# Flameproof 200 W servo motor with cables

**Who needs it**
- Builders and repairers of paint-spraying machines. The motor turns a metering pump inside the arm, in solvent vapour.
- They buy single motors from our catalogue, with two cables (power and signal) already fixed, and may not open them.

**Performance**
- 200 W: 0.64 N m at 3,000 rpm, 1.92 N m peak for 3 s.
- Continuous in 40 °C air, bolted to an aluminium plate 250 × 250 × 6 mm.
- Shaft load 245 N sideways at the middle of the key and 98 N along the shaft; bearing life 10,000 h at full load.
- Absolute position within a turn, to 15 arc minutes.

**Must fit**
- Amplifier outside the hazardous area: 200 V three-phase, 1.5 A continuous, 4.5 A peak. It takes any common feedback and has a safe stop input.
- Bracket: standard 60 mm square servo flange, four M4 screws on a 70 mm circle, 50 H7 recess 3 mm deep with a 40 mm bore beyond.
- Coupling: 12 mm bore, 4 mm key, hub 17 mm long, M4 end screw; shaft tip 28 mm from the mounting face.
- The cable duct runs forward past the flange's top edge. Cables at least 20 m, bare ends.

**Limits**
- At most 135 mm behind the mounting face, 105 mm high, 2 kg without cables.

**Safety**
- IEC 60079-1. Take 15 bar explosion pressure, tested at 1.5 times that; flame paths of 12.5 mm, or five full turns at threads; gaps up to 0.2 mm at fixed joints and 0.3 mm round the shaft; 3 mm of metal round blind holes.
- No outside surface above 135 °C, even when overloaded. IP65.

**Business**
- 400 a year. Works cost under $600, tooling included over five years.
- We have a general machine shop and a winding and assembly room. Outside firms supply castings, forgings, extrusions, pressings, mouldings, sheet work, printed boards, heat treatment and coatings.

## Design

# From the brief to the motor

Positions count rearward from the mounting face.

## What the loads ask

The side load acts 20 mm in front of the face. With bearing centres at 21.5 and 91 mm, the front bearing carries 245 × 111 / 69.5 = 391 N and the rear one 146 N. An explosion test at 22.5 bar pushes on the 53.5 mm rear opening with 2.25 MPa × 2,250 mm² = 5.1 kN. Every joint in the shell must also be a flame path, so each joint avoided saves length and a seal.

## Main choices

| Question | Chosen | Alternative, and why it loses |
|---|---|---|
| Place for the wiring | On top, cables forward | Behind the motor: gland wall 10, chamber 29 and cover 6 would make 127.5 mm into 172.5; limit 135 |
| Cable entries | Side by side, 27 apart | One above the other: 93 + 27 = 120 mm high; limit 105 |
| Shell metal | Aluminium | Iron: the 0.54 kg frame becomes about 1.45 kg, and the motor passes 2 kg |
| Making the frame | Sand casting, wiring box included | From solid: a 60 × 93 × 112 block weighs 1.7 kg and the chamber is wider than its mouth. Die casting: 400 a year don't pay for the die |
| Feedback | Resolver | Optical encoder: its electronics would sit beside a winding that may pass 115 °C |
| Winding | Coils wound on bobbins, slid on from outside | Winding through slot openings: needs needle room that copper could fill |

## Torque from 1.5 A

With twelve slots and ten surface magnets, the voltages of a phase's four coils add up to 0.966 of their plain sum. The stator core is 45 mm long and in two pieces: a star of teeth joined at the bore, and a yoke ring pushed over them once the coils are on. The 0.5 mm bridges that join the teeth leak about a quarter of the magnets' flux. That is the price of the easy winding.

I estimate 1.43 T in the 3.8 mm teeth. A tooth then carries 1.43 × 3.8 × 45 × 0.97 = 0.237 mWb. Four coils of 52 turns at 1,571 rad/s give about 92 V between lines at 3,000 rpm, well below the supply. Torque at 1.5 A is √3 × 92 × 1.5 / 314 = 0.76 N m, less about 0.04 of drag. That leaves 0.72 N m, enough even if the teeth carry a tenth less than I estimate. A 39 mm core would give 0.76 × 39 / 45 − 0.04 = 0.62 N m, just under the rating.

At 0.64 N m the winding takes 1.5 × 0.68 / 0.76 = 1.34 A, and the copper loses 3 × 1.34² × 3.19 Ω = 17 W cold. The core is shrunk 0.07 mm into the frame. At 130 °C aluminium has outgrown steel by about 0.055 mm, so it still grips. Resin carries heat from the coil ends to the front wall. Three 130 °C thermistors, one for each phase, have their own wire pair, so the cabinet can stop the drive.

## A shaft that turns in a flame path

The shaft is 14 mm where it passes through a 14.27 mm bore, with 16 mm of effective length. With H7 and h6 bands the gap is 0.27 to 0.30 mm. I estimate that the side load bends the shaft by about 0.015 mm there; the rest of the 0.135 mm radial gap is for bearing play and seat errors. A lip seal sits in front.

The worst bending stress is at the 13.5 mm grinding relief, 36 mm from the load: 8.8 N m / 241 mm³ = 37 MPa. It alternates as the shaft turns, and the relief's corners may triple it to 110 MPa; annealed stainless 420 endures more than 200.

A 6002 (5.6 kN) floats at the front, pushed by a 50 N wave washer. A 6000 (4.55 kN) is fixed in the rear shield by a spring retainer and on the shaft by a circlip. The 32 mm front bearing passes through the 32.4 mm stator bore, so the rotor comes out rearward as a unit.

## Closing the shell

- **Front flange:** six M3 screws go in from inside, through the stator bore, so none pierces the shell. The path runs 13 mm from their holes, over the face and round the rim.
- **Rear shield:** 13 mm of spigot between the lead slot and the O-ring groove. Four M3 screws take 1.3 kN each in the test, or 250 MPa.
- **Terminal cover:** 13 mm between the spigot's chamfer and its groove.
- **Resolver cap:** an M44 × 1 thread with seven turns engaged.
- **Glands:** bought, M16 × 1.5, 9 mm engaged. Their 24 mm hexagons have corners turned to 26, so they pass each other; a socket drives the 19 mm hexagon on the barrel.

At the flats the frame wall is 3.25 mm. Hoop stress in the test is 2.25 × 26.75 / 3.25 = 19 MPa.

## Pieces, and what their processes ask

| Piece | Material | Process | Effect on the shape |
|---|---|---|---|
| Frame | A356, T6 and impregnated by the foundry | Sand-cast, milled, bored | 1° draft, one core, 2 mm stock |
| Front flange, rear shield, resolver cap | 6061-T6 | Turned, milled | Shield's spigot and bearing seat in one chucking |
| Terminal cover | 6061-T6 | Milled | Round-ended spigot |
| Shaft | Stainless 420 | Turned, hardened at the seal, ground | Reliefs for the wheel |
| Star, ring and rotor sheets | M400-50A, 0.5 mm | Stamped | 36,000 of each a year pay for tools |
| Bobbins | PA6-GF30 V0 | Moulded round their pins | 0.8 mm walls, draft |
| Balance rings | Brass C360 | Turned | Plain rings |
| Bearing retainer | Stainless 301 | Laser-cut | Flat, with tongues |
| Connection board | FR4 | Etched | Ring on the bobbin pins |
| Nameplate | 5052-H32 | Laser-cut | Flat |
| Shaft cap | HDPE | Moulded | Thin ribs |

Magnets, bearings, seals, resolver, glands, connectors and screws are bought.

## Cables and wiring

Both cables are 5 mm thick and screened, and a spring in each gland earths the braid all round. The power cable has four 0.5 mm² cores: three end in crimp splices, the fourth on an earth screw in the chamber. The signal cable ends in two keyed connectors, six ways for the resolver and two for the thermistors. With the gland nuts loosened and the cables pushed in a little, slack loops in the inner leads let splices and plugs come out of the mouth.

## Building it and opening it again

1. Slide wound bobbins and slot papers on the star, then push on the yoke. Add thermistors and connection board.
2. Shrink the stator into the frame and pot it.
3. Put the flange on the front and screw it down from inside.
4. Lower in the rotor with the rear shield, and screw it down.
5. Fit seal and resolver, set the resolver to the poles and clamp it.
6. Fit glands and cables, splice, plug, close and test.

The resolver cap takes a 24 mm socket. Two of the terminal cover's own screws jack it out. A burnt winding means a new frame and stator, since the resin holds them together.

## Check against the brief

| Target | Verdict |
|---|---|
| 0.64 and 1.92 N m, 3,000 rpm, 200 W | Rating met by calculation: about 0.72 N m at 1.5 A. Peak not shown yet: 3 × 0.76 − 0.04 = 2.24 N m at 4.5 A leaves out saturation, which may take 14 % at most and has to be calculated. Both to be tested |
| Continuous at 40 °C on the plate | To be tested; winding estimated at 85 °C. Without a plate I would derate to 90 % |
| 245 N, 98 N, 10,000 h | Met by calculation for each bearing: about 16,300 h front, 16,000 h rear with preload |
| 15 arc minutes | To be tested as fitted; the resolver itself is good for 10 |
| Amplifier: voltage, feedback, stop | Met with its resolver input; the thermal stop also needs a thermistor relay in the cabinet. Without it nothing stops an overload from heating the surface past 135 °C, so a relay is packed with every motor, and the instructions forbid running until it is wired to the safe stop input; its price counts toward the $600 |
| Bracket and coupling | Met: 50 h6 pilot 2 high, 12 h6 shaft end, shoulder 17.5 from the tip |
| Cables forward, 20 m | Met: 45 turns of about 149 mm diameter are 21 m, plus the run to the motor |
| 135 mm, 105 mm | Met: 127.5 and 93 |
| 2 kg | Met: adding up the pieces gives 1.87 kg |
| Flame paths and gaps | Met on nominal sizes: paths of at least 13 mm against 12.5, six turns or more against five, gaps of at most 0.1 against 0.2 at fixed joints and 0.27 against 0.3 round the shaft; fits and lengths are measured on every motor. Shield and cover have 13 mm, because tolerances of 0.2 on the spigot, 0.2 on the slot or chamfer and 0.1 on the groove could turn 12.5 into 12 |
| 3 mm round blind holes | Met at the nameplate's rivets, with 3.6. Open between the front flange's screw holes and the seal's seat: 3.1, which 0.2 on the drilled depth turns into 2.9. These holes must be drilled 7.5 deep instead of 8 |
| 15 bar | To be tested, each frame at 22.5 bar |
| 135 °C surface, IP65 | To be tested |
| Solvent vapour | Open: ketones and esters swell the FKM seals, so the buyer must name the solvents, and where these are among them the motor needs seals that resist them, such as FFKM |
| $600 | Not costed: quotes and shop hours must be added up before release. Sand casting serves it, and so do tools for pieces made in thousands. The shaft cap's mould, for 400 a year, works against it, and so does the relay |

One more weak spot: the two upper mounting screws have only about 47 mm between flange and wiring box, so they need a short angled key.

design.py (build123d, millimetres) builds the pieces and their assembly, and ends with product, the parts list, where each made piece names the folder of its shop programs. Its other words: bodies: what moves as one, the first standing still; joins: how the copies of a body hold; joints: a tree, each at 0 in the pose drawn; flexible: thin and springy; cables: drawn only; order: each copy with the way it comes from, and how far; show: about six seconds of the product at work; beside: lies by the product; in_place: wound, tied or threaded where it sits; yearly: how many are made in a year; spec: the ratings, loads, sizes and flows of such a product; drives: what moves each axis; tools: tool points with their payload; tolerances: datums, sizes and fits that matter, by piece. Part 1 of 2:

FILE: design.py
"""Flameproof AC servo motor, 60 mm flange, 200 W, with two fixed cables.

The motor's pieces are drawn about the shaft: Z runs rearward from the flange face, Y is up and the nameplate
is on the -X side."""

import math

from build123d import *


# ---------------------------------------------------------------- mounting face
SQUARE = 60
FLANGE_T = 6
FLANGE_CORNER = 4
BOLT_CIRCLE = 70  # 60 mm servo flange: four holes for M4 on a 70 mm circle
MOUNT_HOLE = 4.5
PILOT_D, PILOT_H = 50, 2
UNDERCUT_D, UNDERCUT_DEPTH = 55, 0.2  # sinks the pilot's root below the mounting face, so that a sharp-edged recess seats
BOSS_D, BOSS_H, BOSS_ROOT = 28, 9, 1
LEAD_IN, EDGE_BREAK = 0.5, 0.3

# ---------------------------------------------------------------- frame, outside
LENGTH = 118.5
SEAM = 0.1  # the flange seats on the frame's front wall, not on its rim
FRAME_FRONT = FLANGE_T + SEAM
ARM, RELIEF_R = 20, 30.5  # half width of the flats between the corner reliefs, and the radius of the reliefs' floor
LUG_L, LUG_CORNER = 8, 5
BOX_FRONT, BOX_HALF, BOX_TOP = 53.5, 27, 63  # terminal housing as cast, at its foot
BOX_EAVE, BOX_ROOF = 52.5, 17.5
GLAND_FACE, GLAND_FACE_FOOT = 56, 33
GLAND_X, GLAND_Y = 13.5, 47
DRAFT = 1
BACK_LEAN, BACK_KNEE = 6, 36  # the housing's back leans forward from this height
STOCK = 2  # on the machined faces of the casting, at the parting
CAST_ROUND, CAST_FILLET, RELIEF_FILLET, LUG_FILLET = 1, 2, 2.5, 1.5

# ---------------------------------------------------------------- frame, inside
# IEC 60079-1: flame paths are 12.5 long or more, and 3 of metal stay round every blind hole that opens to the outside.
FRONT_BORE, END_BORE = 50, 53.5  # take the spigots of flange and rear shield
FLAME_GAP, PILOT_FIT = 0.1, 0.01  # on the diameter; the pilots centre the shaft in its flame path
WEB_FRONT, WEB_REAR, WEB_BORE = 9.5, 24.5, 17  # the front wall, with the floating bearing's pocket
COIL_BORE, STATOR_BORE, STATOR_BORE_END, STATOR_LEAD_IN = 50.5, 53, 85, 0.2
CORE_STOCK = 1.5
CHAMBER_W, CHAMBER_H, CHAMBER_Y = 45, 21, 46.5  # terminal chamber
CHAMBER_FRONT, CHAMBER_REAR = 66, 95
MOUTH_W, MOUTH_H, MOUTH_Y = 36, 18, 45
WINDOW_W, WINDOW_FRONT, WINDOW_REAR = 19, 80, 96  # leads pass here
LEDGE_X, LEDGE_FRONT, LEDGE_FACE = -WINDOW_W / 2, 78, 90  # carries the inner earth screw
PAD_X, PAD_FRONT = 19.5, 74  # a flat for the connectors, on the side away from the power leads
COVER_T, RIM, RECESS_R, RECESS_PLAY = 3.5, 1.5, 3.2, 0.15  # the covers lie sunk in the rear face
RECESS_FLOOR, COVER_FLOOR = LENGTH - COVER_T, LENGTH - 6

# ---------------------------------------------------------------- fasteners
# Screws and gland bodies go in with threadlocker, the encoder cap with one drop of a weak grade; the earth screws go in dry
PITCH = {3: 0.5, 4: 0.7, 16: 1.5, 44: 1}
CLEARANCE = {3: 3.4}
DRILL_POINT = 140
FLANGE_SCREW_R, FLANGE_SCREW_COUNT = 12.5, 6  # with the rotor out, a driver reaches them through the stator's bore
COUNTERBORE, FLANGE_SCREW_SEAT = 6, 12
DOWEL_D, DOWEL_L, DOWEL_SEAT, DOWEL_HOLE = 3, 10, 6, 3.1  # a spring pin clocks the flange
SHIELD_SCREW_AT = 23.5
COVER_SCREWS = [(side * x, y) for x, y in ((16, 57.5), (17, 33)) for side in (-1, 1)]
JACK_M, JACK_X = 3, 21.5  # two of the terminal cover's own screws jack it out
EARTH_Y, EARTH_Z, EARTH_FACE, EARTH_SPOT = 36, 102.5, 26, 7
INNER_EARTH = (-13.5, MOUTH_Y)
# Tapped holes: size, depth of thread, depth of drill
FLANGE_TAP, REAR_TAP, STUB_TAP = (3, 6.5, 8), (3, 6, 7.5), (3, 8, 10)
EARTH_TAP, INNER_EARTH_TAP, SHAFT_TAP = (3, 5.4, 6.2), (4, 8.5, 9.7), (4, 10, 12)
LOCK_WASHERS = {3: (3.2, 6, 0.4), 4: (4.3, 8, 0.5)}  # DIN 6798 A under both earth screws, drawn without their teeth
GLAND_M = 16  # M16 x 1.5 cable entries

# ---------------------------------------------------------------- nameplate
PLATE_L, PLATE_H, PLATE_T, PLATE_MIDDLE = 66, 36, 0.5, 56.5
PLATE_EDGE, PLATE_R, PLATE_HOLE = 1.5, 1, 1.7
RIVET_D, RIVET_L, RIVET_HEAD, RIVET_HOLE_DEPTH = 1.5, 3.5, 2.3, 4

# ---------------------------------------------------------------- seals and bearings
SEAL_D, SEAL_OD, SEAL_W, SEAL_SEAT = 14, 22, 7, 7.3  # lip seal 14 x 22 x 7
FLAME_BORE = 14.27  # runs clear of the warm shaft under its side load, with 0.3 of play at most
CORD, GROOVE_W, GROOVE_DEPTH = 1.5, 2, 1.2  # O-rings
REAR_GROOVE, COVER_GROOVE = RECESS_FLOOR - 3, COVER_FLOOR - 3  # each ends a flame path of 13, which tolerances can't bring below 12.5
FACE_GROOVE_D, FACE_GROOVE_DEPTH = 54, GROOVE_DEPTH - SEAM  # in the flange's back
CREEP_GROOVE, CREEP_DEPTH = 20, 1.3  # an O-ring keeps the floating bearing from creeping in its pocket
FRONT_BEARING = (15, 32, 9, 20.4, 21)  # 6002: bore, outside, width and the edges of its rings
REAR_BEARING = (10, 26, 8, 15.1, 15.7)  # 6000
FRONT_BEARING_AT, REAR_BEARING_AT = 17, 87
BEARING_GRIP, POCKET_PLAY = 0.004, 0.01  # both seats on the shaft are k5, the floating pocket is G6
WAVE_OD, WAVE_ID, WAVE_T, WAVE_HIGH, WAVE_FREE = 31.6, 26.4, 0.4, 1.6, 3.02
SHIM_T = 0.3
POCKET_FLOOR = FRONT_BEARING_AT - WAVE_HIGH - SHIM_T
NOSE_END = POCKET_FLOOR - 0.5

# ---------------------------------------------------------------- stator
SLOTS, POLES = 12, 10
SHEET, SHEETS, STACK_FRONT = 0.5, 90, 30
STACK = SHEET * SHEETS
STACK_MIDDLE, STACK_REAR = STACK_FRONT + STACK / 2, STACK_FRONT + STACK
GLUE_LINE = 0.05  # stacks and magnets cure in fixtures that centre them
AIR_BORE, TOOTH_W, TOOTH_ROOT, TOOTH_TIP, YOKE_ID = 32.4, 3.8, 16.9, 24.9, 49
SHOE_W, BRIDGE = 6.4, 0.5  # thin bridges between the teeth's shoes close the slots
SHRINK_FIT = 0.07  # the frame is bored to suit the measured stacks, takes them at 150 C and still grips at 130 C
YOKE_OD = STATOR_BORE + SHRINK_FIT
PUNCH_R = 0.25
BOBBIN_WALL, BOBBIN_DRAFT = 0.8, 0.5
TOOTH_PLAY, STACK_PLAY = 0.2, 0.6  # of a bobbin on its tooth, across and along
BOBBIN_IN, BOBBIN_OUT = 17, 23.5
BOBBIN_IN_HALF, BOBBIN_OUT_HALF, BOBBIN_END = 4.5, 5.9, STACK / 2 + 4.3
COIL_IN, COIL_OUT = BOBBIN_IN + BOBBIN_WALL, BOBBIN_OUT - BOBBIN_WALL
TUBE_W, TUBE_L = TOOTH_W + TOOTH_PLAY + 2 * BOBBIN_WALL, STACK + STACK_PLAY + 2 * BOBBIN_WALL
# 52 turns of 0.4 wire, 0.46 over its enamel, lie in nested layers of 10, 10, 10, 10, 8 and 4 within the bobbin's flanges
COIL_BUILD = (BOBBIN_IN_HALF - TUBE_W / 2, BOBBIN_OUT_HALF - TUBE_W / 2)
PAPER, PAPER_END = 0.13, STACK / 2 + 2  # a T of folded paper parts the two coils of each slot and covers them toward the yoke
PAPER_FOOT, PAPER_HEAD, PAPER_HEAD_W = 18, 24.25, 3.2
BLOCK_T, BLOCK_HALF, BLOCK_H, BLOCK_TOP = 2.4, 4.6, 4, STACK / 2 + 5  # carries the pins
WIRE, WRAP_H = 0.46, 0.8  # the coil's ends are wound round the pins
PIN, PIN_L, PIN_SEAT, PIN_X = 1, 6, 2.8, 3.1
PIN_WAIST, PIN_WAIST_L = 0.7, 0.8  # keys the pin in the plastic
PIN_Y = COIL_OUT + BLOCK_T / 2
TOOTH_ANGLES = [(k + 0.5) * 360 / SLOTS for k in range(SLOTS)]  # from the top, toward the nameplate
BOARD_T = 1.6
LINK_OD, LINK_ID, LINK_AT = 51.5, 33.8, STACK_MIDDLE + BLOCK_TOP + WRAP_H  # connection board
PIN_HOLE, LEAD_HOLE, LEAD_R = 1.6, 1.2, 19.8
LEAD_ANGLES = {"U": 10, "V": 22, "W": -2}
THERMISTOR_ANGLES = {"U": 210, "V": 270, "W": 330}  # each bead lies between the ends of two coils of its phase
BEAD_D, BEAD_L, BEAD_R, BEAD_AT = 2.5, 4.4, 20.8, STACK_REAR + 3.5
CHAIN_D, RISER_D, RISER_HOLE = 1.2, 2, 2.4  # the sleeves of the beads' wires
POT_REAR, POT_PLAY, POT_DAM = 84, 0.2, 31  # the resin is poured against a dam in the window

# ---------------------------------------------------------------- shaft and rotor
SHAFT_D, SHAFT_TIP, SHOULDER, SHOULDER_BREAK = 12, -28, -10.5, 0.2  # the shoulder holds a hub clear of the seal's boss
KEY_B, KEY_L, KEY_DEPTH, KEY_GRIP = 4, 16, 2.5, 0.03  # JIS B 1301 key 4 x 4 in a P9 keyway, its square end flush with the tip
KEYWAY_W = KEY_B - KEY_GRIP
CENTRES = (5.6, 4)  # 60 degree centres at the front and rear ends
COLLAR_D, CORE_SEAT_D, NECK_D, STUB_D = 19, 16, 13, 6
RING_OD, RING_T, PRESS = 30, 2.5, 0.03  # balance rings, warmed to go on
COLLAR_END, CORE_SEAT_END = STACK_FRONT - RING_T, STACK_REAR + RING_T + 1
RELIEF_W, RELIEF_DEPTH = 1.2, 0.25  # for the grinding wheel
CLIP_GROOVE, CLIP_T, CLIP_SLOT = 9.6, 1, 1.1  # DIN 471 10 x 1
CLIP_AT = REAR_BEARING_AT + REAR_BEARING[2]
STUB_AT, STUB_L, STUB_PLAY = CLIP_AT + 2, 15.5, 0.02
CORE_KEY_B, CORE_KEY_FLOOR, TAB_PLAY = 3, 6.8, 0.15
MAGNET_SEAT, MAGNET_OD, MAGNET_GAP, RIB_H, WRAP_T = 12.5, 31.4, 0.8, 0.5, 0.15

# ---------------------------------------------------------------- rear shield and resolver
SHIELD_WALL_END, LIP_D, LIP_END, ROOM_D = 98.5, 22, STUB_AT - 0.2, 42.9
SLOT_W, SLOT_FLOOR, SLOT_R, SLOT_END = 26, 15.5, 3.2, 99  # the way of the leads and of the resolver's plug through the shield
POST_R = 16.8
RETAINER_OD, RETAINER_BORE, RETAINER_T, TONGUE_W, TONGUE_R = 43, 27, 0.8, 7, 1
BEARING_PROUD = 0.2  # the retainer's three tongues are bent this far, and press with about 340 N in all
SHIELD_FACE = REAR_BEARING_AT + BEARING_PROUD
CAP_M, CAP_D, CAP_T = 44, 50, 3
CAP_AF, CAP_HEX_D, CAP_HEX_H = 24, 27, 6  # for a 24 mm socket, clear of the shield's screws
CAP_SKIRT, CAP_BORE, CAP_FLOOR, CAP_NECK, CAP_SEAL_L = 108, 40, 117.5, 42.6, 2.2
THREAD_RELIEF, CAP_THREAD_LEAD = (44.4, 104, 106), 0.7
RESOLVER_D, RESOLVER_L, RESOLVER_BORE, RESOLVER_ROTOR_D = 26.5, 16, 15.1, 14.5  # size 10 resolver
RESOLVER_COLLAR_D, RESOLVER_COLLAR_T, RESOLVER_LEAD_AT = 29, 1.5, 105.5  # turned to the rotor's poles, then clamped by its collar
RESOLVER_PLAY = 0.02
CLAMP_D, CLAMP_T = 6.8, 1.2
RESOLVER_WASHER = (3.2, 9, 0.8)
COVER_GAP, COVER_SPIGOT_END = 0.05, 96
HANDLE_L, HANDLE_W, HANDLE_H, HANDLE_R = 20, 8, 4.5, 2  # a rib to hold the terminal cover by

# ---------------------------------------------------------------- glands, cables, shaft cap
CABLE_D, POWER_CORE, SIGNAL_CORE, RESOLVER_LEAD, LEAD_BEND = 5, 1.4, 0.8, 1.6, 3.6
GLAND_THREAD_L, GLAND_WASHER_T, GLAND_AF, GLAND_HEX_END = 10, 1, 24, 5
GLAND_CORNERS = 26  # the large hexagons turn past each other; a socket drives the small one on the barrel
BARREL_D, BARREL_END, BARREL_AF, BARREL_HEX = 18.5, 22.5, 19, (17, 21.5)
NUT_D, NUT_AF, NUT_HEX, NUT_START, GLAND_L = 17.5, 18, (27.5, 33.5), 24, 37.5
NUT_M, NUT_TIP, CONDUIT_D, CONDUIT_L = 15, 15, 14.5, 10
GLAND_BORE, PACKING_D, PACKING_SEAT = 7, 12, 3
PACKING_L, SLIDER_L, GRIP_L, SQUEEZE = 7, 1.5, 3.5, 1.15  # as fitted; the rubbers are drawn at their free length
SCREEN_SPRING_D, SCREEN_SPRING_AT, SCREEN_SPRING_T, SCREEN_FINGERS = 10, -3, 0.2, 8  # earths the braid all round
SHEATH_END, BRAID_D, BRAID_END, RISE_Z = 57, 3.8, 68, 89.2
SPLICE_D, SPLICE_L, SPLICE_Y, SPLICE_AT = 5.5, 16, 51, 79.6
SPLICE_X = {"V": -6, "U": 0, "W": 6}
SLEEVE_T, SLEEVE_L, SLEEVE_Y = 0.5, 10, 25.5  # sheathes the stator's leads in the window
WAY_PITCH, CONNECTOR_H, CONNECTOR_L, CONNECTOR_AT = 1.25, 3.2, 5, 82
CONNECTOR_X = PAD_X - CONNECTOR_H / 2
SIGNAL_CONNECTOR, THERMAL_CONNECTOR = (49, 6), (41.7, 2)  # y and number of ways
SLACK_Y, SLACK_Z = 41, 68.5  # loops in the leads let splices and plugs out of the mouth
TERMINAL_T = 0.75
SHAFT_CAP_D, SHAFT_CAP_H, SHAFT_CAP_WALL, SHAFT_CAP_AT = 22, 35, 1.1, (244, 364, 0)
CAP_RIBS, CAP_RIB_T, CAP_DRAFT = 12, 0.8, 0.5
CAP_GRIP, CAP_RAMP = 13.4, (23, 31)  # between the ribs at the foot of their ramps; 0.15 less at the shaft's tip

MOTOR = Pos(0, 0, SQUARE / 2) * Location(Plane.YZ)
UP = (Align.CENTER, Align.CENTER, Align.MIN)
DOWN = (Align.CENTER, Align.CENTER, Align.MAX)
SLOPE = math.tan(math.radians(DRAFT))


# ================================================================ patterns and outlines
def turned(point, angle):
    """A point of the cross section, turned about the shaft."""
    c, s = math.cos(math.radians(angle)), math.sin(math.radians(angle))
    return point[0] * c - point[1] * s, point[0] * s + point[1] * c


def circle_of(radius, count, first=0):
    """Points on a circle about the shaft; angles count from the top."""
    return [turned((0, radius), first + k * 360 / count) for k in range(count)]


MOUNT_HOLES = circle_of(BOLT_CIRCLE / 2, 4, 45)
FLANGE_SCREWS = circle_of(FLANGE_SCREW_R, FLANGE_SCREW_COUNT, 180 / FLANGE_SCREW_COUNT)
DOWEL_AT = (0, FLANGE_SCREW_R)
SHIELD_SCREWS = [turned((SHIELD_SCREW_AT, SHIELD_SCREW_AT), 90 * k) for k in range(4)]
JACKS = [(-JACK_X, MOUTH_Y), (JACK_X, MOUTH_Y)]
POST_ANGLES = (60, 180, 300)
POSTS = [turned((0, POST_R), angle) for angle in POST_ANGLES]
GLANDS = [(-GLAND_X, GLAND_Y), (GLAND_X, GLAND_Y)]
PLATE_HOLES = [(i * (PLATE_L / 2 - PLATE_EDGE), j * (PLATE_H / 2 - PLATE_EDGE)) for i, j in ((-1, -1), (1, -1), (1, 1), (-1, 1))]
PINS = [turned((side * PIN_X, PIN_Y), angle) for angle in TOOTH_ANGLES for side in (1, -1)]
LEAD_PADS = {phase: turned((0, LEAD_R), angle) for phase, angle in LEAD_ANGLES.items()}
RISER_AT = turned((0, LEAD_R), THERMISTOR_ANGLES["W"])
SLOT_ANGLES = [k * 360 / SLOTS for k in range(SLOTS)]


def ways_of(y, ways):
    """Where the cores enter a connector."""
    return [y + (k - (ways - 1) / 2) * WAY_PITCH for k in range(ways)]


def cut_square(half, corner):
    """A square with its corners cut at 45 degrees."""
    return [turned(p, 90 * k) for k in range(4) for p in ((half, half - corner), (half - corner, half))]


def shield_outline(inset=0):
    """The rear shield's recess, or its flange."""
    inset += RIM
    return cut_square(SQUARE / 2 - inset, LUG_CORNER - inset * (2 - math.sqrt(2)))


def cover_outline(inset=0):
    """The terminal cover's recess, or its flange."""
    foot, inset = SQUARE / 2 + inset, inset + RIM
    half = BOX_HALF - SLOPE * (BOX_EAVE - ARM) - inset
    right = [(half, foot), (half, BOX_EAVE - 0.36 * inset), (BOX_ROOF - 0.47 * inset, BOX_TOP - inset)]
    return right + [(-x, y) for x, y in reversed(right)]


def star_outline():
    half_pitch = math.pi / SLOTS
    foot = (AIR_BORE / 2 + BRIDGE - SHOE_W / 2 * math.sin(half_pitch)) / math.cos(half_pitch)
    side = [(SHOE_W / 2, foot), (SHOE_W / 2, TOOTH_ROOT), (TOOTH_W / 2, TOOTH_ROOT), (TOOTH_W / 2, TOOTH_TIP)]
    return [turned(p, angle) for angle in TOOTH_ANGLES for p in side + [(-x, y) for x, y in reversed(side)]]


def pole_outline(gap, top, foot):
    """A pole of the rotor between two heights; its flanks lie gap from its neighbours'."""
    half_pitch = math.pi / POLES
    side = [(y * math.tan(half_pitch) - gap / 2 / math.cos(half_pitch), y) for y in (top, foot)]
    return side + [(-x, y) for x, y in reversed(side)]


def rotor_outline():
    seat = pole_outline(MAGNET_GAP - 4 * GLUE_LINE, MAGNET_SEAT + RIB_H, MAGNET_SEAT)
    return [turned(p, k * 360 / POLES) for k in range(POLES) for p in seat]


def chamfered(corners):
    """Corners (diameter, z) of a turned outline; a third number is that corner's chamfer."""
    points = []
    for k, (d, z, *size) in enumerate(corners):
        if not size:
            points.append((d, z))
            continue
        for other in (corners[k - 1], corners[(k + 1) % len(corners)]):
            share = size[0] / math.hypot((other[0] - d) / 2, other[1] - z)
            points.append((d + (other[0] - d) * share, z + (other[1] - z) * share))
    return points


def half_section(*corners):
    with BuildSketch(Plane.XZ) as section:
        Polygon(*[(d / 2, z) for d, z in chamfered(corners)], align=None)
    return section.sketch


def groove(d, root, front, width):
    """The corners of a groove in a diameter, going rearward."""
    return [(d, front), (root, front), (root, front + width), (d, front + width)]


def point_length(d):
    return d / 2 / math.tan(math.radians(DRILL_POINT / 2))


def drilled_hole(d, depth):
    """A blind hole down from z = 0, with the drill's point."""
    with BuildPart() as hole:
        revolve(half_section((0, 0), (d, 0), (d, -depth), (0, -depth - point_length(d))), Axis.Z)
    return hole.part


def tapped_hole(size, thread, depth):
    """A blind tapped hole down from z = 0."""
    with BuildPart() as hole:
        add(drilled_hole(size - PITCH[size], depth))
        Cylinder(size / 2, thread, align=DOWN)
    return hole.part


# ================================================================ housing
POCKET, CREEP_ROOT = FRONT_BEARING[1] + POCKET_PLAY, FRONT_BEARING[1] + 2 * CREEP_DEPTH


def frame_casting():
    """The outside as cast: parted through the shaft, drawn upward and downward."""
    half, wide, rear = SQUARE / 2, SQUARE / 2 + STOCK, LENGTH + STOCK + 1
    with BuildSketch() as barrel:
        Circle(RELIEF_R)
        Rectangle(half + ARM, half + ARM, mode=Mode.INTERSECT)
    with BuildPart() as casting:
        with BuildSketch(Plane.XY.offset(FRAME_FRONT - STOCK)) as section:
            Polygon((wide, 0), (wide - SLOPE * ARM, ARM), (ARM + SLOPE * (half - ARM), ARM), (ARM, half), (0, half), (0, 0), align=None)
            mirror(about=Plane.YZ)
            mirror(about=Plane.XZ)
            add(barrel.sketch)
            fillet([v for v in section.vertices() if abs(math.hypot(v.X, v.Y) - RELIEF_R) < 0.01], RELIEF_FILLET)
            fillet([v for v in section.vertices() if abs(v.Y) > half - 0.01], CAST_ROUND)
        extrude(amount=rear - FRAME_FRONT + STOCK)

        with BuildPart(mode=Mode.PRIVATE) as lugs:
            with BuildSketch(Plane.XY.offset(LENGTH - LUG_L - 1)):
                eave = 2 * half - LUG_CORNER - wide + SLOPE * half
                Polygon((wide, 0), (wide - SLOPE * eave, eave), (half - LUG_CORNER, half), (0, half), (0, 0), align=None)
                mirror(about=Plane.YZ)
            extrude(amount=rear - LENGTH + LUG_L + 1)
            split(bisect_by=Plane((0, half, LENGTH - LUG_L), z_dir=(0, -SLOPE, 1)))
            mirror(about=Plane.XZ)
        add(lugs.part)

        with BuildPart(mode=Mode.PRIVATE) as box:
            with BuildSketch(Plane.XY.offset(BOX_FRONT - 1)) as gable:
                Polygon((BOX_HALF, ARM), (BOX_HALF - SLOPE * (BOX_EAVE - ARM), BOX_EAVE), (BOX_ROOF, BOX_TOP), (0, BOX_TOP), (0, ARM), align=None)
                mirror(about=Plane.YZ)
                fillet([v for v in gable.vertices() if v.Y > ARM + 1], CAST_ROUND)
            extrude(amount=rear - BOX_FRONT + 1)
            split(bisect_by=Plane((0, ARM, BOX_FRONT), z_dir=(0, -SLOPE, 1)))
        add(box.part)
        split(bisect_by=Plane((0, BACK_KNEE, LENGTH), z_dir=(0, -math.tan(math.radians(BACK_LEAN)), -1)))

        foot = [e for e in casting.edges() if abs(e.center().Y - ARM) < 0.01 and abs(abs(e.center().X) - BOX_HALF) < 0.01]
        fillet(foot, CAST_FILLET)
        fillet(casting.edges().filter_by(Axis.X).sort_by_distance((0, half, BOX_FRONT))[0], CAST_FILLET)
        steps = casting.faces().filter_by(lambda f: abs(f.center().Z - LENGTH + LUG_L) < 1 and f.normal_at().Z < -0.9)
        fillet([e for e in steps.edges() if abs(e.center().X) + abs(e.center().Y) < half + ARM], LUG_FILLET)
    return casting.part


def frame_core():
    """The cored hollows: motor bore, terminal chamber and the window between them."""
    front, rear, stock = FRAME_FRONT - 2 * STOCK, LENGTH + 2 * STOCK, 2 * CORE_STOCK
    with BuildPart() as core:
        with BuildSketch(Plane.XY.offset(CHAMBER_FRONT)):
            with Locations((0, CHAMBER_Y)):
                SlotOverall(CHAMBER_W, CHAMBER_H)
        extrude(amount=CHAMBER_REAR - CHAMBER_FRONT)
        fillet(core.faces().sort_by(Axis.Z)[0].edges(), CAST_FILLET)
        with BuildSketch(Plane.XY.offset(CHAMBER_REAR)):
            with Locations((0, MOUTH_Y)):
                SlotOverall(MOUTH_W - stock, MOUTH_H - stock)
        extrude(amount=rear - CHAMBER_REAR)
        for x, start, side in ((LEDGE_X, LEDGE_FRONT, Align.MAX), (PAD_X, PAD_FRONT, Align.MIN)):
            with Locations((x, CHAMBER_Y, start)):
                Box(CHAMBER_W, 2 * CHAMBER_H, CHAMBER_REAR - start, align=(side, Align.CENTER, Align.MIN), mode=Mode.SUBTRACT)
        with BuildSketch(Plane.XZ):
            with Locations((0, (WINDOW_FRONT + WINDOW_REAR) / 2)):
                RectangleRounded(WINDOW_W, WINDOW_REAR - WINDOW_FRONT, CAST_FILLET)
        extrude(amount=-MOUTH_Y)
        revolve(half_section(
            (0, front), (FRONT_BORE - stock, front), (FRONT_BORE - stock, WEB_FRONT - CORE_STOCK, 1), (WEB_BORE - stock, WEB_FRONT - CORE_STOCK),
            (WEB_BORE - stock, POCKET_FLOOR + CORE_STOCK), (POCKET - stock, POCKET_FLOOR + CORE_STOCK, 1), (POCKET - stock, WEB_REAR + CORE_STOCK),
            (COIL_BORE - stock, WEB_REAR + CORE_STOCK, 1), (COIL_BORE - stock, STACK_FRONT),
            (STATOR_BORE - stock, STACK_FRONT + 4 * CORE_STOCK), (STATOR_BORE - stock, rear), (0, rear)), Axis.Z)
    return core.part


def make_frame():
    """Pressure-tested at 22.5 bar, one and a half times the explosion's, before the stator goes in."""
    with BuildPart() as frame:
        add(frame_casting())
        add(frame_core(), mode=Mode.SUBTRACT)
        with Locations((0, 0, FRAME_FRONT)):  # both sides and both ends are milled
            Box(SQUARE, 3 * BOX_TOP, LENGTH - FRAME_FRONT, align=UP, mode=Mode.INTERSECT)
        with Locations((0, GLAND_FACE_FOOT, GLAND_FACE)):
            Box(SQUARE, BOX_TOP, 2 * STOCK, align=(Align.CENTER, Align.MIN, Align.MAX), mode=Mode.SUBTRACT)

        revolve(half_section(
            (0, FRAME_FRONT), (FRONT_BORE + 2 * LEAD_IN, FRAME_FRONT), (FRONT_BORE, FRAME_FRONT + LEAD_IN), (FRONT_BORE, WEB_FRONT),
            (WEB_BORE, WEB_FRONT, LEAD_IN), (WEB_BORE, POCKET_FLOOR), (POCKET, POCKET_FLOOR), *groove(POCKET, CREEP_ROOT, CREEP_GROOVE, GROOVE_W),
            (POCKET, WEB_REAR, LEAD_IN), (COIL_BORE, WEB_REAR), (COIL_BORE, STACK_FRONT), (STATOR_BORE, STACK_FRONT),
            (STATOR_BORE, STATOR_BORE_END, STATOR_LEAD_IN), (END_BORE, STATOR_BORE_END), (END_BORE, RECESS_FLOOR - LEAD_IN),
            (END_BORE + 2 * LEAD_IN, RECESS_FLOOR), (0, RECESS_FLOOR)), Axis.Z, mode=Mode.SUBTRACT)

        for outline, floor in ((shield_outline(), RECESS_FLOOR), (cover_outline(), COVER_FLOOR)):
            with BuildSketch(Plane.XY.offset(floor)) as recess:
                Polygon(*outline, align=None)
                fillet(recess.vertices(), RECESS_R)
            extrude(amount=LENGTH - floor, mode=Mode.SUBTRACT)
        with BuildSketch(Plane.XY.offset(LEDGE_FACE)):
            with Locations((0, MOUTH_Y)):
                SlotOverall(MOUTH_W, MOUTH_H)
        extrude(amount=COVER_FLOOR - LEDGE_FACE, mode=Mode.SUBTRACT)
        floor = frame.faces().filter_by(Plane.XY).filter_by(lambda f: abs(f.center().Z - COVER_FLOOR) < 0.01).sort_by(Axis.Y)[-1]
        chamfer(floor.inner_wires()[0].edges(), LEAD_IN)

        with Locations(*[(x, y, RECESS_FLOOR) for x, y in SHIELD_SCREWS], *[(x, y, COVER_FLOOR) for x, y in COVER_SCREWS]):
            add(tapped_hole(*REAR_TAP), mode=Mode.SUBTRACT)
        with Locations((*INNER_EARTH, LEDGE_FACE)):
            add(tapped_hole(*INNER_EARTH_TAP), mode=Mode.SUBTRACT)
        with BuildSketch(Plane.XY.offset(WEB_FRONT)):
            with Locations(*FLANGE_SCREWS):
                Circle(CLEARANCE[3] / 2)
            with Locations(DOWEL_AT):
                Circle(DOWEL_HOLE / 2)
        extrude(amount=POCKET_FLOOR - WEB_FRONT, mode=Mode.SUBTRACT)
        with Locations(*[(x, y, POCKET_FLOOR) for x, y in FLANGE_SCREWS]):
            Cylinder(COUNTERBORE / 2, POCKET_FLOOR - FLANGE_SCREW_SEAT, align=DOWN, mode=Mode.SUBTRACT)
        with Locations(*[(x, y, GLAND_FACE) for x, y in GLANDS]):  # M16 x 1.5 cable entries
            Cylinder(GLAND_M / 2, CHAMBER_FRONT - GLAND_FACE + CAST_FILLET, align=UP, mode=Mode.SUBTRACT)

        with Locations(*[Location((-SQUARE / 2, y, PLATE_MIDDLE + z), (0, -90, 0)) for z, y in PLATE_HOLES]):
            add(drilled_hole(RIVET_D, RIVET_HOLE_DEPTH), mode=Mode.SUBTRACT)
        with Locations(Location((-EARTH_FACE, EARTH_Y, EARTH_Z), (0, -90, 0))):
            Cylinder(EARTH_SPOT / 2, STOCK, align=UP, mode=Mode.SUBTRACT)
            add(tapped_hole(*EARTH_TAP), mode=Mode.SUBTRACT)
    return frame.part


FLANGE_BAR, SHIELD_BAR = 80, 75
FLANGE_SPIGOT, FLANGE_NOSE, SHIELD_SPIGOT = FRONT_BORE - FLAME_GAP, WEB_BORE - PILOT_FIT, END_BORE - PILOT_FIT
GROOVE_ROOT, SEAL_FLOOR = END_BORE - 2 * GROOVE_DEPTH, SEAL_SEAT - BOSS_H


def make_front_flange():
    """Its nose centres it in the frame; the flame path runs from its screws over the spigot's face and round its rim."""
    with BuildPart() as flange:
        revolve(half_section(
            (SEAL_OD, -BOSS_H, EDGE_BREAK), (BOSS_D, -BOSS_H, LEAD_IN), (BOSS_D, -PILOT_H), (PILOT_D, -PILOT_H, EDGE_BREAK),
            (PILOT_D, UNDERCUT_DEPTH), (UNDERCUT_D, 0),
            (FLANGE_BAR, 0), (FLANGE_BAR, FLANGE_T), (FLANGE_SPIGOT, FLANGE_T), (FLANGE_SPIGOT, WEB_FRONT, EDGE_BREAK), (FLANGE_NOSE, WEB_FRONT),
            (FLANGE_NOSE, NOSE_END, LEAD_IN), (FLAME_BORE, NOSE_END, EDGE_BREAK), (FLAME_BORE, SEAL_FLOOR), (SEAL_OD, SEAL_FLOOR)), Axis.Z)
        fillet(flange.edges().filter_by(GeomType.CIRCLE).filter_by(lambda e: abs(e.radius - BOSS_D / 2) < 0.01).sort_by(Axis.Z)[-1], BOSS_ROOT)
        with BuildSketch(Plane.XY.offset(-BOSS_H)):
            Polygon(*cut_square(SQUARE / 2, FLANGE_CORNER), align=None)
            with Locations(*MOUNT_HOLES):
                Circle(MOUNT_HOLE / 2, mode=Mode.SUBTRACT)
        extrude(amount=BOSS_H + NOSE_END, mode=Mode.INTERSECT)
        chamfer(flange.edges().filter_by(GeomType.LINE).filter_by(Plane.XY), EDGE_BREAK)
        with BuildSketch(Plane.XY.offset(FLANGE_T)):
            Circle((FACE_GROOVE_D + GROOVE_W) / 2)
            Circle((FACE_GROOVE_D - GROOVE_W) / 2, mode=Mode.SUBTRACT)
        extrude(amount=-FACE_GROOVE_DEPTH, mode=Mode.SUBTRACT)
        with Locations(*[(x, y, WEB_FRONT) for x, y in FLANGE_SCREWS]):
            add(tapped_hole(*FLANGE_TAP), mode=Mode.SUBTRACT)
        with Locations((*DOWEL_AT, WEB_FRONT)):
            add(drilled_hole(DOWEL_D, DOWEL_SEAT), mode=Mode.SUBTRACT)
    return flange.part


CAP_SEAL_BORE, CAP_SEAL_AT, CAP_TOP = CAP_NECK + 2 * GROOVE_DEPTH, LENGTH - CAP_SEAL_L, LENGTH + CAP_T + CAP_HEX_H
RESOLVER_SEAT, COVER_BACK = RESOLVER_D + RESOLVER_PLAY, COVER_FLOOR + COVER_T


def make_rear_shield():
    relief, relief_front, relief_rear = THREAD_RELIEF
    with BuildPart() as shield:
        revolve(half_section(
            (REAR_BEARING[1], SHIELD_FACE, EDGE_BREAK), (SHIELD_SPIGOT, SHIELD_FACE, LEAD_IN),
            *groove(SHIELD_SPIGOT, GROOVE_ROOT, REAR_GROOVE, GROOVE_W), (SHIELD_SPIGOT, RECESS_FLOOR), (SHIELD_BAR, RECESS_FLOOR), (SHIELD_BAR, LENGTH),
            (CAP_SEAL_BORE, LENGTH, EDGE_BREAK), (CAP_SEAL_BORE, CAP_SEAL_AT), (CAP_M, CAP_SEAL_AT), (CAP_M, relief_rear),
            (relief, relief_rear), (relief, relief_front), (ROOM_D, relief_front), (ROOM_D, SHIELD_WALL_END),
            (RESOLVER_SEAT, SHIELD_WALL_END, EDGE_BREAK), (RESOLVER_SEAT, LIP_END), (LIP_D, LIP_END), (LIP_D, CLIP_AT), (REAR_BEARING[1], CLIP_AT)), Axis.Z)
        with BuildSketch(Plane.XY.offset(SHIELD_FACE)) as outline:
            Polygon(*shield_outline(RECESS_PLAY), align=None)
            fillet(outline.vertices(), RECESS_R)
            with Locations(*SHIELD_SCREWS):
                Circle(CLEARANCE[3] / 2, mode=Mode.SUBTRACT)
        extrude(amount=LENGTH - SHIELD_FACE, mode=Mode.INTERSECT)
        with BuildSketch(Plane.XY.offset(SHIELD_FACE)):
            with Locations((0, SLOT_FLOOR)):
                RectangleRounded(SLOT_W, END_BORE / 2, SLOT_R, align=(Align.CENTER, Align.MIN))
        extrude(amount=SLOT_END - SHIELD_FACE, mode=Mode.SUBTRACT)
        with Locations(*[(x, y, SHIELD_FACE) for x, y in POSTS]):  # M3: the retainer's screws in front, those of the resolver's clamps behind
            Cylinder(3 / 2, SHIELD_WALL_END - SHIELD_FACE, align=UP, mode=Mode.SUBTRACT)
    return shield.part


def make_encoder_cap():
    with BuildPart() as cap:
        revolve(half_section(
            (CAP_BORE, CAP_SKIRT, EDGE_BREAK), (CAP_M, CAP_SKIRT, CAP_THREAD_LEAD), (CAP_M, CAP_SEAL_AT), (CAP_NECK, CAP_SEAL_AT), (CAP_NECK, LENGTH),
            (CAP_D, LENGTH), (CAP_D, LENGTH + CAP_T, LEAD_IN), (0, LENGTH + CAP_T), (0, CAP_FLOOR), (CAP_BORE, CAP_FLOOR)), Axis.Z)
        with BuildSketch(Plane.XY.offset(LENGTH + CAP_T)):
            RegularPolygon(CAP_AF / 2, 6, major_radius=False, rotation=30)
            Circle(CAP_HEX_D / 2, mode=Mode.INTERSECT)
        extrude(amount=CAP_HEX_H)
    return cap.part


def make_terminal_cover():
    with BuildPart() as cover:
        with BuildSketch(Plane.XY.offset(COVER_SPIGOT_END)):
            with Locations((0, MOUTH_Y)):
                SlotOverall(MOUTH_W - 2 * COVER_GAP, MOUTH_H - 2 * COVER_GAP)
        extrude(amount=COVER_FLOOR - COVER_SPIGOT_END)
        chamfer(cover.faces().sort_by(Axis.Z)[0].edges(), LEAD_IN)
        with BuildSketch(Plane.XY.offset(COVER_GROOVE)):
            with Locations((0, MOUTH_Y)):
                SlotOverall(MOUTH_W, MOUTH_H)
                SlotOverall(MOUTH_W - 2 * GROOVE_DEPTH, MOUTH_H - 2 * GROOVE_DEPTH, mode=Mode.SUBTRACT)
        extrude(amount=GROOVE_W, mode=Mode.SUBTRACT)
        with BuildSketch(Plane.XY.offset(COVER_FLOOR)) as outline:
            Polygon(*cover_outline(RECESS_PLAY), align=None)
            fillet(outline.vertices(), RECESS_R)
            with Locations(*COVER_SCREWS):
                Circle(CLEARANCE[3] / 2, mode=Mode.SUBTRACT)
            with Locations(*JACKS):  # M3, outside the O-ring
                Circle(JACK_M / 2, mode=Mode.SUBTRACT)
        extrude(amount=COVER_T)
        with BuildSketch(Plane.XY.offset(COVER_BACK)):
            with Locations((0, MOUTH_Y)):
                RectangleRounded(HANDLE_L, HANDLE_W, HANDLE_R)
        extrude(amount=HANDLE_H)
    return cover.part


def make_bearing_retainer():
    """Screwed flat on the shield; the tongues between its screws spring against the bearing's outer ring."""
    with BuildPart() as retainer:
        with BuildSketch(mode=Mode.PRIVATE) as opening:
            Circle(RETAINER_BORE / 2)
            with PolarLocations(LIP_D / 2, len(POSTS), 90):
                Rectangle(TONGUE_W, TONGUE_W, align=(Align.MIN, Align.CENTER), mode=Mode.SUBTRACT)
            tips = opening.vertices().filter_by(lambda v: v.center().length < RETAINER_BORE / 2 - TONGUE_R)
            fillet(tips, TONGUE_R / 2)
            roots = opening.vertices().filter_by(lambda v: v.center().length > RETAINER_BORE / 2 - TONGUE_R / 2)
            fillet(roots, TONGUE_R)
        with BuildSketch():
            Circle(RETAINER_OD / 2)
            split(bisect_by=Plane.XZ.offset(-SLOT_FLOOR))
            add(opening.sketch, mode=Mode.SUBTRACT)
            with Locations(*POSTS):
                Circle(CLEARANCE[3] / 2, mode=Mode.SUBTRACT)
        extrude(amount=RETAINER_T)
    return retainer.part


def make_nameplate():
    with BuildPart() as plate:
        with BuildSketch():
            RectangleRounded(PLATE_L, PLATE_H, PLATE_R)
            with Locations(*PLATE_HOLES):
                Circle(PLATE_HOLE / 2, mode=Mode.SUBTRACT)
        extrude(amount=PLATE_T)
    return plate.part


def make_shaft_cap():
    """Slips over shaft and key at any angle: the key is wider than the ribs' gaps, and the thin tube springs oval to grip."""
    slope, (ramp_foot, ramp_top) = 2 * math.tan(math.radians(CAP_DRAFT)), CAP_RAMP
    mouth, foot = SHAFT_CAP_D + slope * SHAFT_CAP_H / 2, SHAFT_CAP_D - slope * SHAFT_CAP_H / 2
    wall = foot + slope * ramp_top - 2 * SHAFT_CAP_WALL
    with BuildPart() as cap:
        with BuildSketch(Plane.XY.offset(ramp_top)):
            with PolarLocations(SHAFT_D / 2, CAP_RIBS):
                Rectangle((foot - SHAFT_D) / 2 - SHAFT_CAP_WALL / 2, CAP_RIB_T, align=(Align.MIN, Align.CENTER))
        extrude(amount=SHAFT_CAP_WALL / 2 - ramp_top, taper=-CAP_DRAFT)
        revolve(half_section((0, 0), (CAP_GRIP - slope * ramp_foot, 0), (CAP_GRIP, ramp_foot), (wall + LEAD_IN, ramp_top), (0, ramp_top)), Axis.Z, mode=Mode.SUBTRACT)
        revolve(half_section(
            (0, 0), (foot, 0, LEAD_IN), (mouth, SHAFT_CAP_H), (mouth - 2 * SHAFT_CAP_WALL, SHAFT_CAP_H),
            (foot - 2 * SHAFT_CAP_WALL, SHAFT_CAP_WALL, LEAD_IN), (0, SHAFT_CAP_WALL)), Axis.Z)
    return cap.part


# ================================================================ stator
def make_star_lamination():
    with BuildPart() as star:
        with BuildSketch() as outline:
            Polygon(*star_outline(), align=None)
            fillet(outline.vertices(), PUNCH_R)
            Circle(AIR_BORE / 2, mode=Mode.SUBTRACT)
        extrude(amount=SHEET)
    return star.part


NOTCH_W, NOTCH_FLOOR = TOOTH_W + 2 * GLUE_LINE, TOOTH_TIP + GLUE_LINE


def make_ring_lamination():
    with BuildPart() as ring:
        with BuildSketch():
            Circle(YOKE_OD / 2)
            Circle(YOKE_ID / 2, mode=Mode.SUBTRACT)
            with Locations(*[Rot(0, 0, angle) for angle in TOOTH_ANGLES]):  # notches key the teeth
                RectangleRounded(NOTCH_W, NOTCH_FLOOR, PUNCH_R, align=(Align.CENTER, Align.MIN), mode=Mode.SUBTRACT)
        extrude(amount=SHEET)
    return ring.part


def bobbin_body():
    """The bobbin of the top tooth without its holes, about the middle of the stack."""
    with BuildPart() as body:
        with BuildSketch(Plane.YZ):
            with Locations(((COIL_IN + COIL_OUT) / 2, 0)):
                Rectangle(COIL_OUT - COIL_IN + BOBBIN_WALL, TUBE_L)
        extrude(amount=TUBE_W / 2, taper=BOBBIN_DRAFT)
        fillet(body.faces().sort_by(Axis.X)[-1].edges().filter_by(Axis.Y), BOBBIN_WALL)
        for start, half in ((BOBBIN_IN, BOBBIN_IN_HALF), (COIL_OUT, BOBBIN_OUT_HALF)):
            with BuildSketch(Plane.YZ):
                with Locations((start, 0)):
                    Rectangle(BOBBIN_WALL, 2 * BOBBIN_END, align=(Align.MIN, Align.CENTER))
            extrude(amount=half, taper=BOBBIN_DRAFT)
        with BuildSketch(Plane.YZ):
            with Locations((COIL_OUT, BLOCK_TOP)):
                Rectangle(BLOCK_T, BLOCK_H, align=(Align.MIN, Align.MAX))
        extrude(amount=BLOCK_HALF, taper=BOBBIN_DRAFT)
        mirror(about=Plane.YZ)
    return body.part


def tooth_room():
    """The bobbin's hole, which widens toward the shaft."""
    with BuildPart() as room:
        with BuildSketch(Plane.XZ.offset(-BOBBIN_OUT)):
            Rectangle(TOOTH_W + TOOTH_PLAY, STACK + STACK_PLAY)
        extrude(amount=BOBBIN_OUT - BOBBIN_IN, taper=-BOBBIN_DRAFT)
    return room.part


PIN_FEET = [(side * PIN_X, PIN_Y, BLOCK_TOP - PIN_SEAT) for side in (1, -1)]


def make_bobbin_pin():
    with BuildPart() as pin:
        Box(PIN, PIN, PIN_L, align=UP)
        chamfer(pin.faces().sort_by(Axis.Z)[-1].edges(), 0.2)
        with BuildSketch(Plane.XY.offset(PIN_SEAT / 2)):
            Rectangle(PIN, PIN)
            Rectangle(PIN_WAIST, PIN, mode=Mode.SUBTRACT)
        extrude(amount=PIN_WAIST_L / 2, both=True, mode=Mode.SUBTRACT)
    return pin.part


def make_bobbin():
    """Moulded round its two pins."""
    with BuildPart() as bobbin:
        add(bobbin_body())
        add(tooth_room(), mode=Mode.SUBTRACT)
        with Locations(*PIN_FEET):
            add(make_bobbin_pin(), mode=Mode.SUBTRACT)
    return bobbin.part


def make_coil():
    """Every second coil is wound the other way round."""
    with BuildPart() as coil:
        for radius, build in zip((COIL_IN, COIL_OUT), COIL_BUILD):
            with BuildSketch(Plane.XZ.offset(-radius)):
                RectangleRounded(TUBE_W + 2 * build, TUBE_L + 2 * build, BOBBIN_WALL + build)
        loft(ruled=True)
        with BuildSketch(Plane.XZ):
            RectangleRounded(TUBE_W, TUBE_L, BOBBIN_WALL)
        extrude(amount=-BOBBIN_OUT, mode=Mode.SUBTRACT)
        with Locations(*[(side * PIN_X, COIL_OUT - WIRE / 2 - GLUE_LINE, BLOCK_TOP + WRAP_H) for side in (-1, 1)]):
            Cylinder(WIRE / 2, BLOCK_H + WRAP_H, align=DOWN)
        with BuildSketch(Plane.XY.offset(BLOCK_TOP)):
            with Locations((-PIN_X, PIN_Y), (PIN_X, PIN_Y)):
                with Locations((0, -WIRE)):
                    RectangleRounded(PIN + 2 * WIRE, PIN + 4 * WIRE, WIRE)
                Rectangle(PIN, PIN, mode=Mode.SUBTRACT)
        extrude(amount=WRAP_H)
    return coil.part


def make_slot_insulator():
    """For the top slot, about the middle of the stack."""
    with BuildPart() as paper:
        with BuildSketch():
            with Locations((0, PAPER_HEAD)):
                Rectangle(PAPER_HEAD_W, PAPER, align=(Align.CENTER, Align.MIN))
                Rectangle(2 * PAPER, PAPER_HEAD - PAPER_FOOT, align=(Align.CENTER, Align.MAX))
        extrude(amount=PAPER_END, both=True)
    return paper.part


def make_connection_board():
    with BuildPart() as board:
        with BuildSketch():
            Circle(LINK_OD / 2)
            Circle(LINK_ID / 2, mode=Mode.SUBTRACT)
            with Locations(*PINS):
                Circle(PIN_HOLE / 2, mode=Mode.SUBTRACT)
            with Locations(*LEAD_PADS.values()):
                Circle(LEAD_HOLE / 2, mode=Mode.SUBTRACT)
            with Locations(RISER_AT):
                Circle(RISER_HOLE / 2, mode=Mode.SUBTRACT)
        extrude(amount=BOARD_T)
    return board.part


def make_thermistor_chain():
    """Three beads in series, one for each phase; their sleeved wires run over the coils' ends and rise through the board."""
    first, last = THERMISTOR_ANGLES["U"], THERMISTOR_ANGLES["W"]
    with BuildPart() as chain:
        with BuildSketch(Plane.YZ.rotated((0, 0, first))):
            with Locations((LEAD_R, STACK_MIDDLE + BOBBIN_END)):
                Circle(CHAIN_D / 2)
        revolve(axis=Axis.Z, revolution_arc=last - first)
        with Locations(*[Rot(0, 0, angle) * Pos(0, BEAD_R, BEAD_AT) for angle in THERMISTOR_ANGLES.values()]):
            Cylinder(BEAD_D / 2, BEAD_L, rotation=(90, 0, 0))
        with Locations((*RISER_AT, BEAD_AT)):
            Cylinder(RISER_D / 2, POT_REAR - BEAD_AT, align=UP)
    return chain.part

def coil_ends():
    """What the resin flows round: the section of the twelve wound bobbins."""
    side = [(BOBBIN_IN_HALF, BOBBIN_IN), (TUBE_W / 2 + COIL_BUILD[0], COIL_IN), (BOBBIN_OUT_HALF, COIL_OUT), (BOBBIN_OUT_HALF, BOBBIN_OUT)]
    with BuildSketch() as section:
        with Locations(*[Rot(0, 0, angle) for angle in TOOTH_ANGLES]):
            Polygon(*side, *[(-x, y) for x, y in reversed(side)], align=None)
    return section.sketch


def slot_ends():
    """Where the slots' paper stands out of the stack."""
    with BuildSketch() as section:
        Circle(YOKE_ID / 2)
        RegularPolygon(BOBBIN_IN, SLOTS, major_radius=False, mode=Mode.SUBTRACT)
    return section.sketch


def make_front_potting():
    """Poured under vacuum in the frame, round a silicone mandrel; it leads the coils' heat into the front wall."""
    # One pour fills both ends, the slots and the play round the teeth; the resin between the coils is not drawn
    with BuildPart() as resin:
        inside, outside = AIR_BORE + POT_PLAY, COIL_BORE - GLUE_LINE
        revolve(half_section((inside, WEB_REAR), (outside, WEB_REAR), (outside, STACK_FRONT), (inside, STACK_FRONT)), Axis.Z)
        extrude(Pos(0, 0, STACK_MIDDLE) * coil_ends(), amount=BOBBIN_END, both=True, mode=Mode.SUBTRACT)
        extrude(Pos(0, 0, STACK_MIDDLE) * slot_ends(), amount=PAPER_END, both=True, mode=Mode.SUBTRACT)
    return resin.part


def make_rear_potting():
    """The rear end of the same pour; its tongue in the window keys the stator against turning."""
    with BuildPart() as resin:
        with BuildSketch(Plane.XZ.offset(-LINK_OD / 2 + BLOCK_T)):
            with Locations((0, WINDOW_FRONT + GLUE_LINE)):
                RectangleRounded(WINDOW_W - 2 * GLUE_LINE, WINDOW_W, CAST_FILLET, align=(Align.CENTER, Align.MIN))
        extrude(amount=LINK_OD / 2 - BLOCK_T - POT_DAM)
        split(bisect_by=Plane.XY.offset(POT_REAR), keep=Keep.BOTTOM)
        inside, outside = AIR_BORE + POT_PLAY, STATOR_BORE - GLUE_LINE
        revolve(half_section((inside, STACK_REAR), (outside, STACK_REAR), (outside, POT_REAR), (inside, POT_REAR, EDGE_BREAK)), Axis.Z)
        extrude(Pos(0, 0, STACK_MIDDLE) * coil_ends(), amount=BOBBIN_END, both=True, mode=Mode.SUBTRACT)
        extrude(Pos(0, 0, STACK_MIDDLE) * slot_ends(), amount=PAPER_END, both=True, mode=Mode.SUBTRACT)
        with BuildSketch(Plane.XY.offset(LINK_AT)):
            Circle(LINK_OD / 2)
            Circle(LINK_ID / 2, mode=Mode.SUBTRACT)
        extrude(amount=BOARD_T, mode=Mode.SUBTRACT)
        with Locations(*[Rot(0, 0, angle) for angle in TOOTH_ANGLES]):
            with Locations((0, PIN_Y - WIRE, LINK_AT)):
                Box(2 * BLOCK_HALF, BLOCK_T + 2 * WIRE + POT_PLAY, BLOCK_H + WRAP_H, align=DOWN, mode=Mode.SUBTRACT)
            with Locations((-PIN_X, PIN_Y, LINK_AT), (PIN_X, PIN_Y, LINK_AT)):
                Box(PIN, PIN, PIN_L - PIN_SEAT - WRAP_H, align=UP, mode=Mode.SUBTRACT)
        add(make_thermistor_chain(), mode=Mode.SUBTRACT)
        with Locations(*[(x, y, LINK_AT) for x, y in LEAD_PADS.values()]):
            Cylinder(POWER_CORE / 2 + 0.1, POT_REAR - LINK_AT, align=UP, mode=Mode.SUBTRACT)
    return resin.part


# ================================================================ rotor
FRONT_SEAT_END = FRONT_BEARING_AT + FRONT_BEARING[2]
TRACK_END, SHAFT_END = FRONT_BEARING_AT - 1, STUB_AT + STUB_L
CORE_SEAT, STUB = CORE_SEAT_D + PRESS, STUB_D - STUB_PLAY
FRONT_SEAT, REAR_SEAT = FRONT_BEARING[0] + BEARING_GRIP, REAR_BEARING[0] + BEARING_GRIP
# The shaft's reliefs for the grinding wheel: the diameter beside each, and where it starts.
RELIEFS = [(SHAFT_D, SHOULDER - RELIEF_W), (SEAL_D, TRACK_END - RELIEF_W), (FRONT_SEAT, FRONT_SEAT_END - RELIEF_W),
           (CORE_SEAT, COLLAR_END), (REAR_SEAT, REAR_BEARING_AT), (STUB, STUB_AT)]


def centre_depth(d):
    return d / 2 / math.tan(math.radians(30))


def make_shaft():
    tip, track, front_seat, core_seat, rear_seat, stub = (groove(d, d - 2 * RELIEF_DEPTH, at, RELIEF_W) for d, at in RELIEFS)
    with BuildPart() as shaft:
        revolve(half_section(
            (0, SHAFT_TIP + centre_depth(CENTRES[0])), (CENTRES[0], SHAFT_TIP), (SHAFT_D, SHAFT_TIP, LEAD_IN), *tip[:3],
            (SEAL_D, SHOULDER, SHOULDER_BREAK), *track[:3], (FRONT_SEAT, TRACK_END, EDGE_BREAK),
            *front_seat[:3], (COLLAR_D, FRONT_SEAT_END, EDGE_BREAK), (COLLAR_D, COLLAR_END, EDGE_BREAK), *core_seat[1:],
            (CORE_SEAT, CORE_SEAT_END, LEAD_IN), (NECK_D, CORE_SEAT_END), (NECK_D, REAR_BEARING_AT, EDGE_BREAK), *rear_seat[1:],
            *groove(REAR_SEAT, CLIP_GROOVE, CLIP_AT, CLIP_SLOT), (REAR_SEAT, STUB_AT, EDGE_BREAK), *stub[1:],
            (STUB, SHAFT_END, EDGE_BREAK), (CENTRES[1], SHAFT_END), (0, SHAFT_END - centre_depth(CENTRES[1]))), Axis.Z)
        with BuildSketch(Plane.XZ.offset(KEY_DEPTH - SHAFT_D / 2)):
            with Locations((0, SHAFT_TIP)):
                SlotOverall(2 * KEY_L, KEYWAY_W, rotation=90)
        extrude(amount=-KEY_B, mode=Mode.SUBTRACT)
        with BuildSketch(Plane.XZ.offset(-CORE_KEY_FLOOR)):  # open at the rear, for the tabs of the rotor's sheets
            with Locations((0, (STACK_FRONT + CORE_SEAT_END) / 2)):
                SlotCenterToCenter(CORE_SEAT_END - STACK_FRONT, CORE_KEY_B, rotation=90)
        extrude(amount=-CORE_KEY_B, mode=Mode.SUBTRACT)
        with Locations(Location((0, 0, SHAFT_TIP), (180, 0, 0))):
            add(tapped_hole(*SHAFT_TAP), mode=Mode.SUBTRACT)
        with Locations((0, 0, SHAFT_END)):
            add(tapped_hole(*STUB_TAP), mode=Mode.SUBTRACT)
    return shaft.part


ROTOR_BORE, TAB_W, TAB_TIP = CORE_SEAT + 2 * GLUE_LINE, CORE_KEY_B - TAB_PLAY, CORE_KEY_FLOOR + 0.2


def make_rotor_lamination():
    with BuildPart() as sheet:
        with BuildSketch():
            Polygon(*rotor_outline(), align=None)
            Circle(ROTOR_BORE / 2, mode=Mode.SUBTRACT)
            with Locations((0, TAB_TIP)):
                RectangleRounded(TAB_W, TAB_W, PUNCH_R, align=(Align.CENTER, Align.MIN))
        extrude(amount=SHEET)
    return sheet.part


def make_balance_ring():
    with BuildPart() as ring:
        revolve(half_section((CORE_SEAT_D, 0, EDGE_BREAK), (RING_OD, 0, EDGE_BREAK), (RING_OD, RING_T, EDGE_BREAK), (CORE_SEAT_D, RING_T, EDGE_BREAK)), Axis.Z)
    return ring.part


def make_magnet():
    with BuildPart() as magnet:
        with BuildSketch():
            Circle(MAGNET_OD / 2)
            Polygon(*reversed(pole_outline(MAGNET_GAP, MAGNET_OD, MAGNET_SEAT + GLUE_LINE)), align=None, mode=Mode.INTERSECT)
        extrude(amount=STACK)
    return magnet.part


# ================================================================ bought parts
def make_ring(bore, outside, length):
    """Washers, shims, sleeves and the like."""
    with BuildPart() as ring:
        with BuildSketch():
            Circle(outside / 2)
            Circle(bore / 2, mode=Mode.SUBTRACT)
        extrude(amount=length)
    return ring.part


def make_inner_ring(bore, outside, width, inner_edge, outer_edge):
    return make_ring(bore, inner_edge, width)


def make_outer_ring(bore, outside, width, inner_edge, outer_edge):
    with BuildPart() as ring:
        revolve(half_section((outer_edge, 0), (outside, 0, 0.3), (outside, width, 0.3), (outer_edge, width)), Axis.Z)
    return ring.part


def make_resolver_stator():
    front, rear = STUB_AT, STUB_AT + RESOLVER_L
    with BuildPart() as stator:
        revolve(half_section(
            (RESOLVER_BORE, front), (RESOLVER_D, front, 0.2), *groove(RESOLVER_D, RESOLVER_COLLAR_D, SHIELD_WALL_END, RESOLVER_COLLAR_T),
            (RESOLVER_D, rear, EDGE_BREAK), (RESOLVER_BORE, rear)), Axis.Z)
    return stator.part


def make_servo_clamp():
    """Its heel, toward +y, stands on the shield, and its toe presses on the resolver's collar."""
    with BuildPart() as clamp:
        with BuildSketch():
            Circle(CLAMP_D / 2)
            Circle(CLEARANCE[3] / 2, mode=Mode.SUBTRACT)
        extrude(amount=RESOLVER_COLLAR_T + CLAMP_T)
        with Locations((0, CLEARANCE[3] / 2 + 0.2)):
            Box(CLAMP_D, CLAMP_D, RESOLVER_COLLAR_T, align=(Align.CENTER, Align.MAX, Align.MIN), mode=Mode.SUBTRACT)
    return clamp.part


def make_spring_pin():
    """Sprung shut to its hole."""
    bore = 0.6 * DOWEL_D
    with BuildPart() as pin:
        revolve(half_section((bore, 0), (DOWEL_D, 0, 0.3), (DOWEL_D, DOWEL_L, 0.3), (bore, DOWEL_L)), Axis.Z)
        Box(0.3, DOWEL_D, DOWEL_L, align=(Align.CENTER, Align.MIN, Align.MIN), mode=Mode.SUBTRACT)
    return pin.part


def make_cap_screw(d, length):
    head, key = {3: (5.5, 2.5), 4: (7, 3)}[d]
    with BuildPart() as screw:
        revolve(half_section((0, -length), (d, -length, 0.12 * d), (d, 0), (head, 0), (head, d, 0.09 * d), (0, d)), Axis.Z)
        with BuildSketch(Plane.XY.offset(d)):
            RegularPolygon(key / 2, 6, major_radius=False)
        extrude(amount=-0.55 * d, mode=Mode.SUBTRACT)
    return screw.part


def make_button_screw(length):
    d, head, high, key = 3, 5.7, 1.65, 2
    with BuildPart() as screw:
        revolve(half_section((0, -length), (d, -length, 0.12 * d), (d, 0), (head, 0), (head, high), (0, high)), Axis.Z)
        fillet(screw.edges().group_by(Axis.Z)[-1], 1.4)
        with BuildSketch(Plane.XY.offset(high)):
            RegularPolygon(key / 2, 6, major_radius=False)
        extrude(amount=-1.1, mode=Mode.SUBTRACT)
    return screw.part


def make_pan_screw(length):
    d, head, high = 3, 5.6, 2.4
    with BuildPart() as screw:
        revolve(half_section((0, -length), (d, -length, 0.12 * d), (d, 0), (head, 0), (head, high), (0, high)), Axis.Z)
        fillet(screw.edges().group_by(Axis.Z)[-1], 1.3)
        with Locations((0, 0, high)):
            for angle in (0, 90):
                Box(3, 0.7, 1.4, rotation=(0, 0, angle), align=DOWN, mode=Mode.SUBTRACT)
    return screw.part
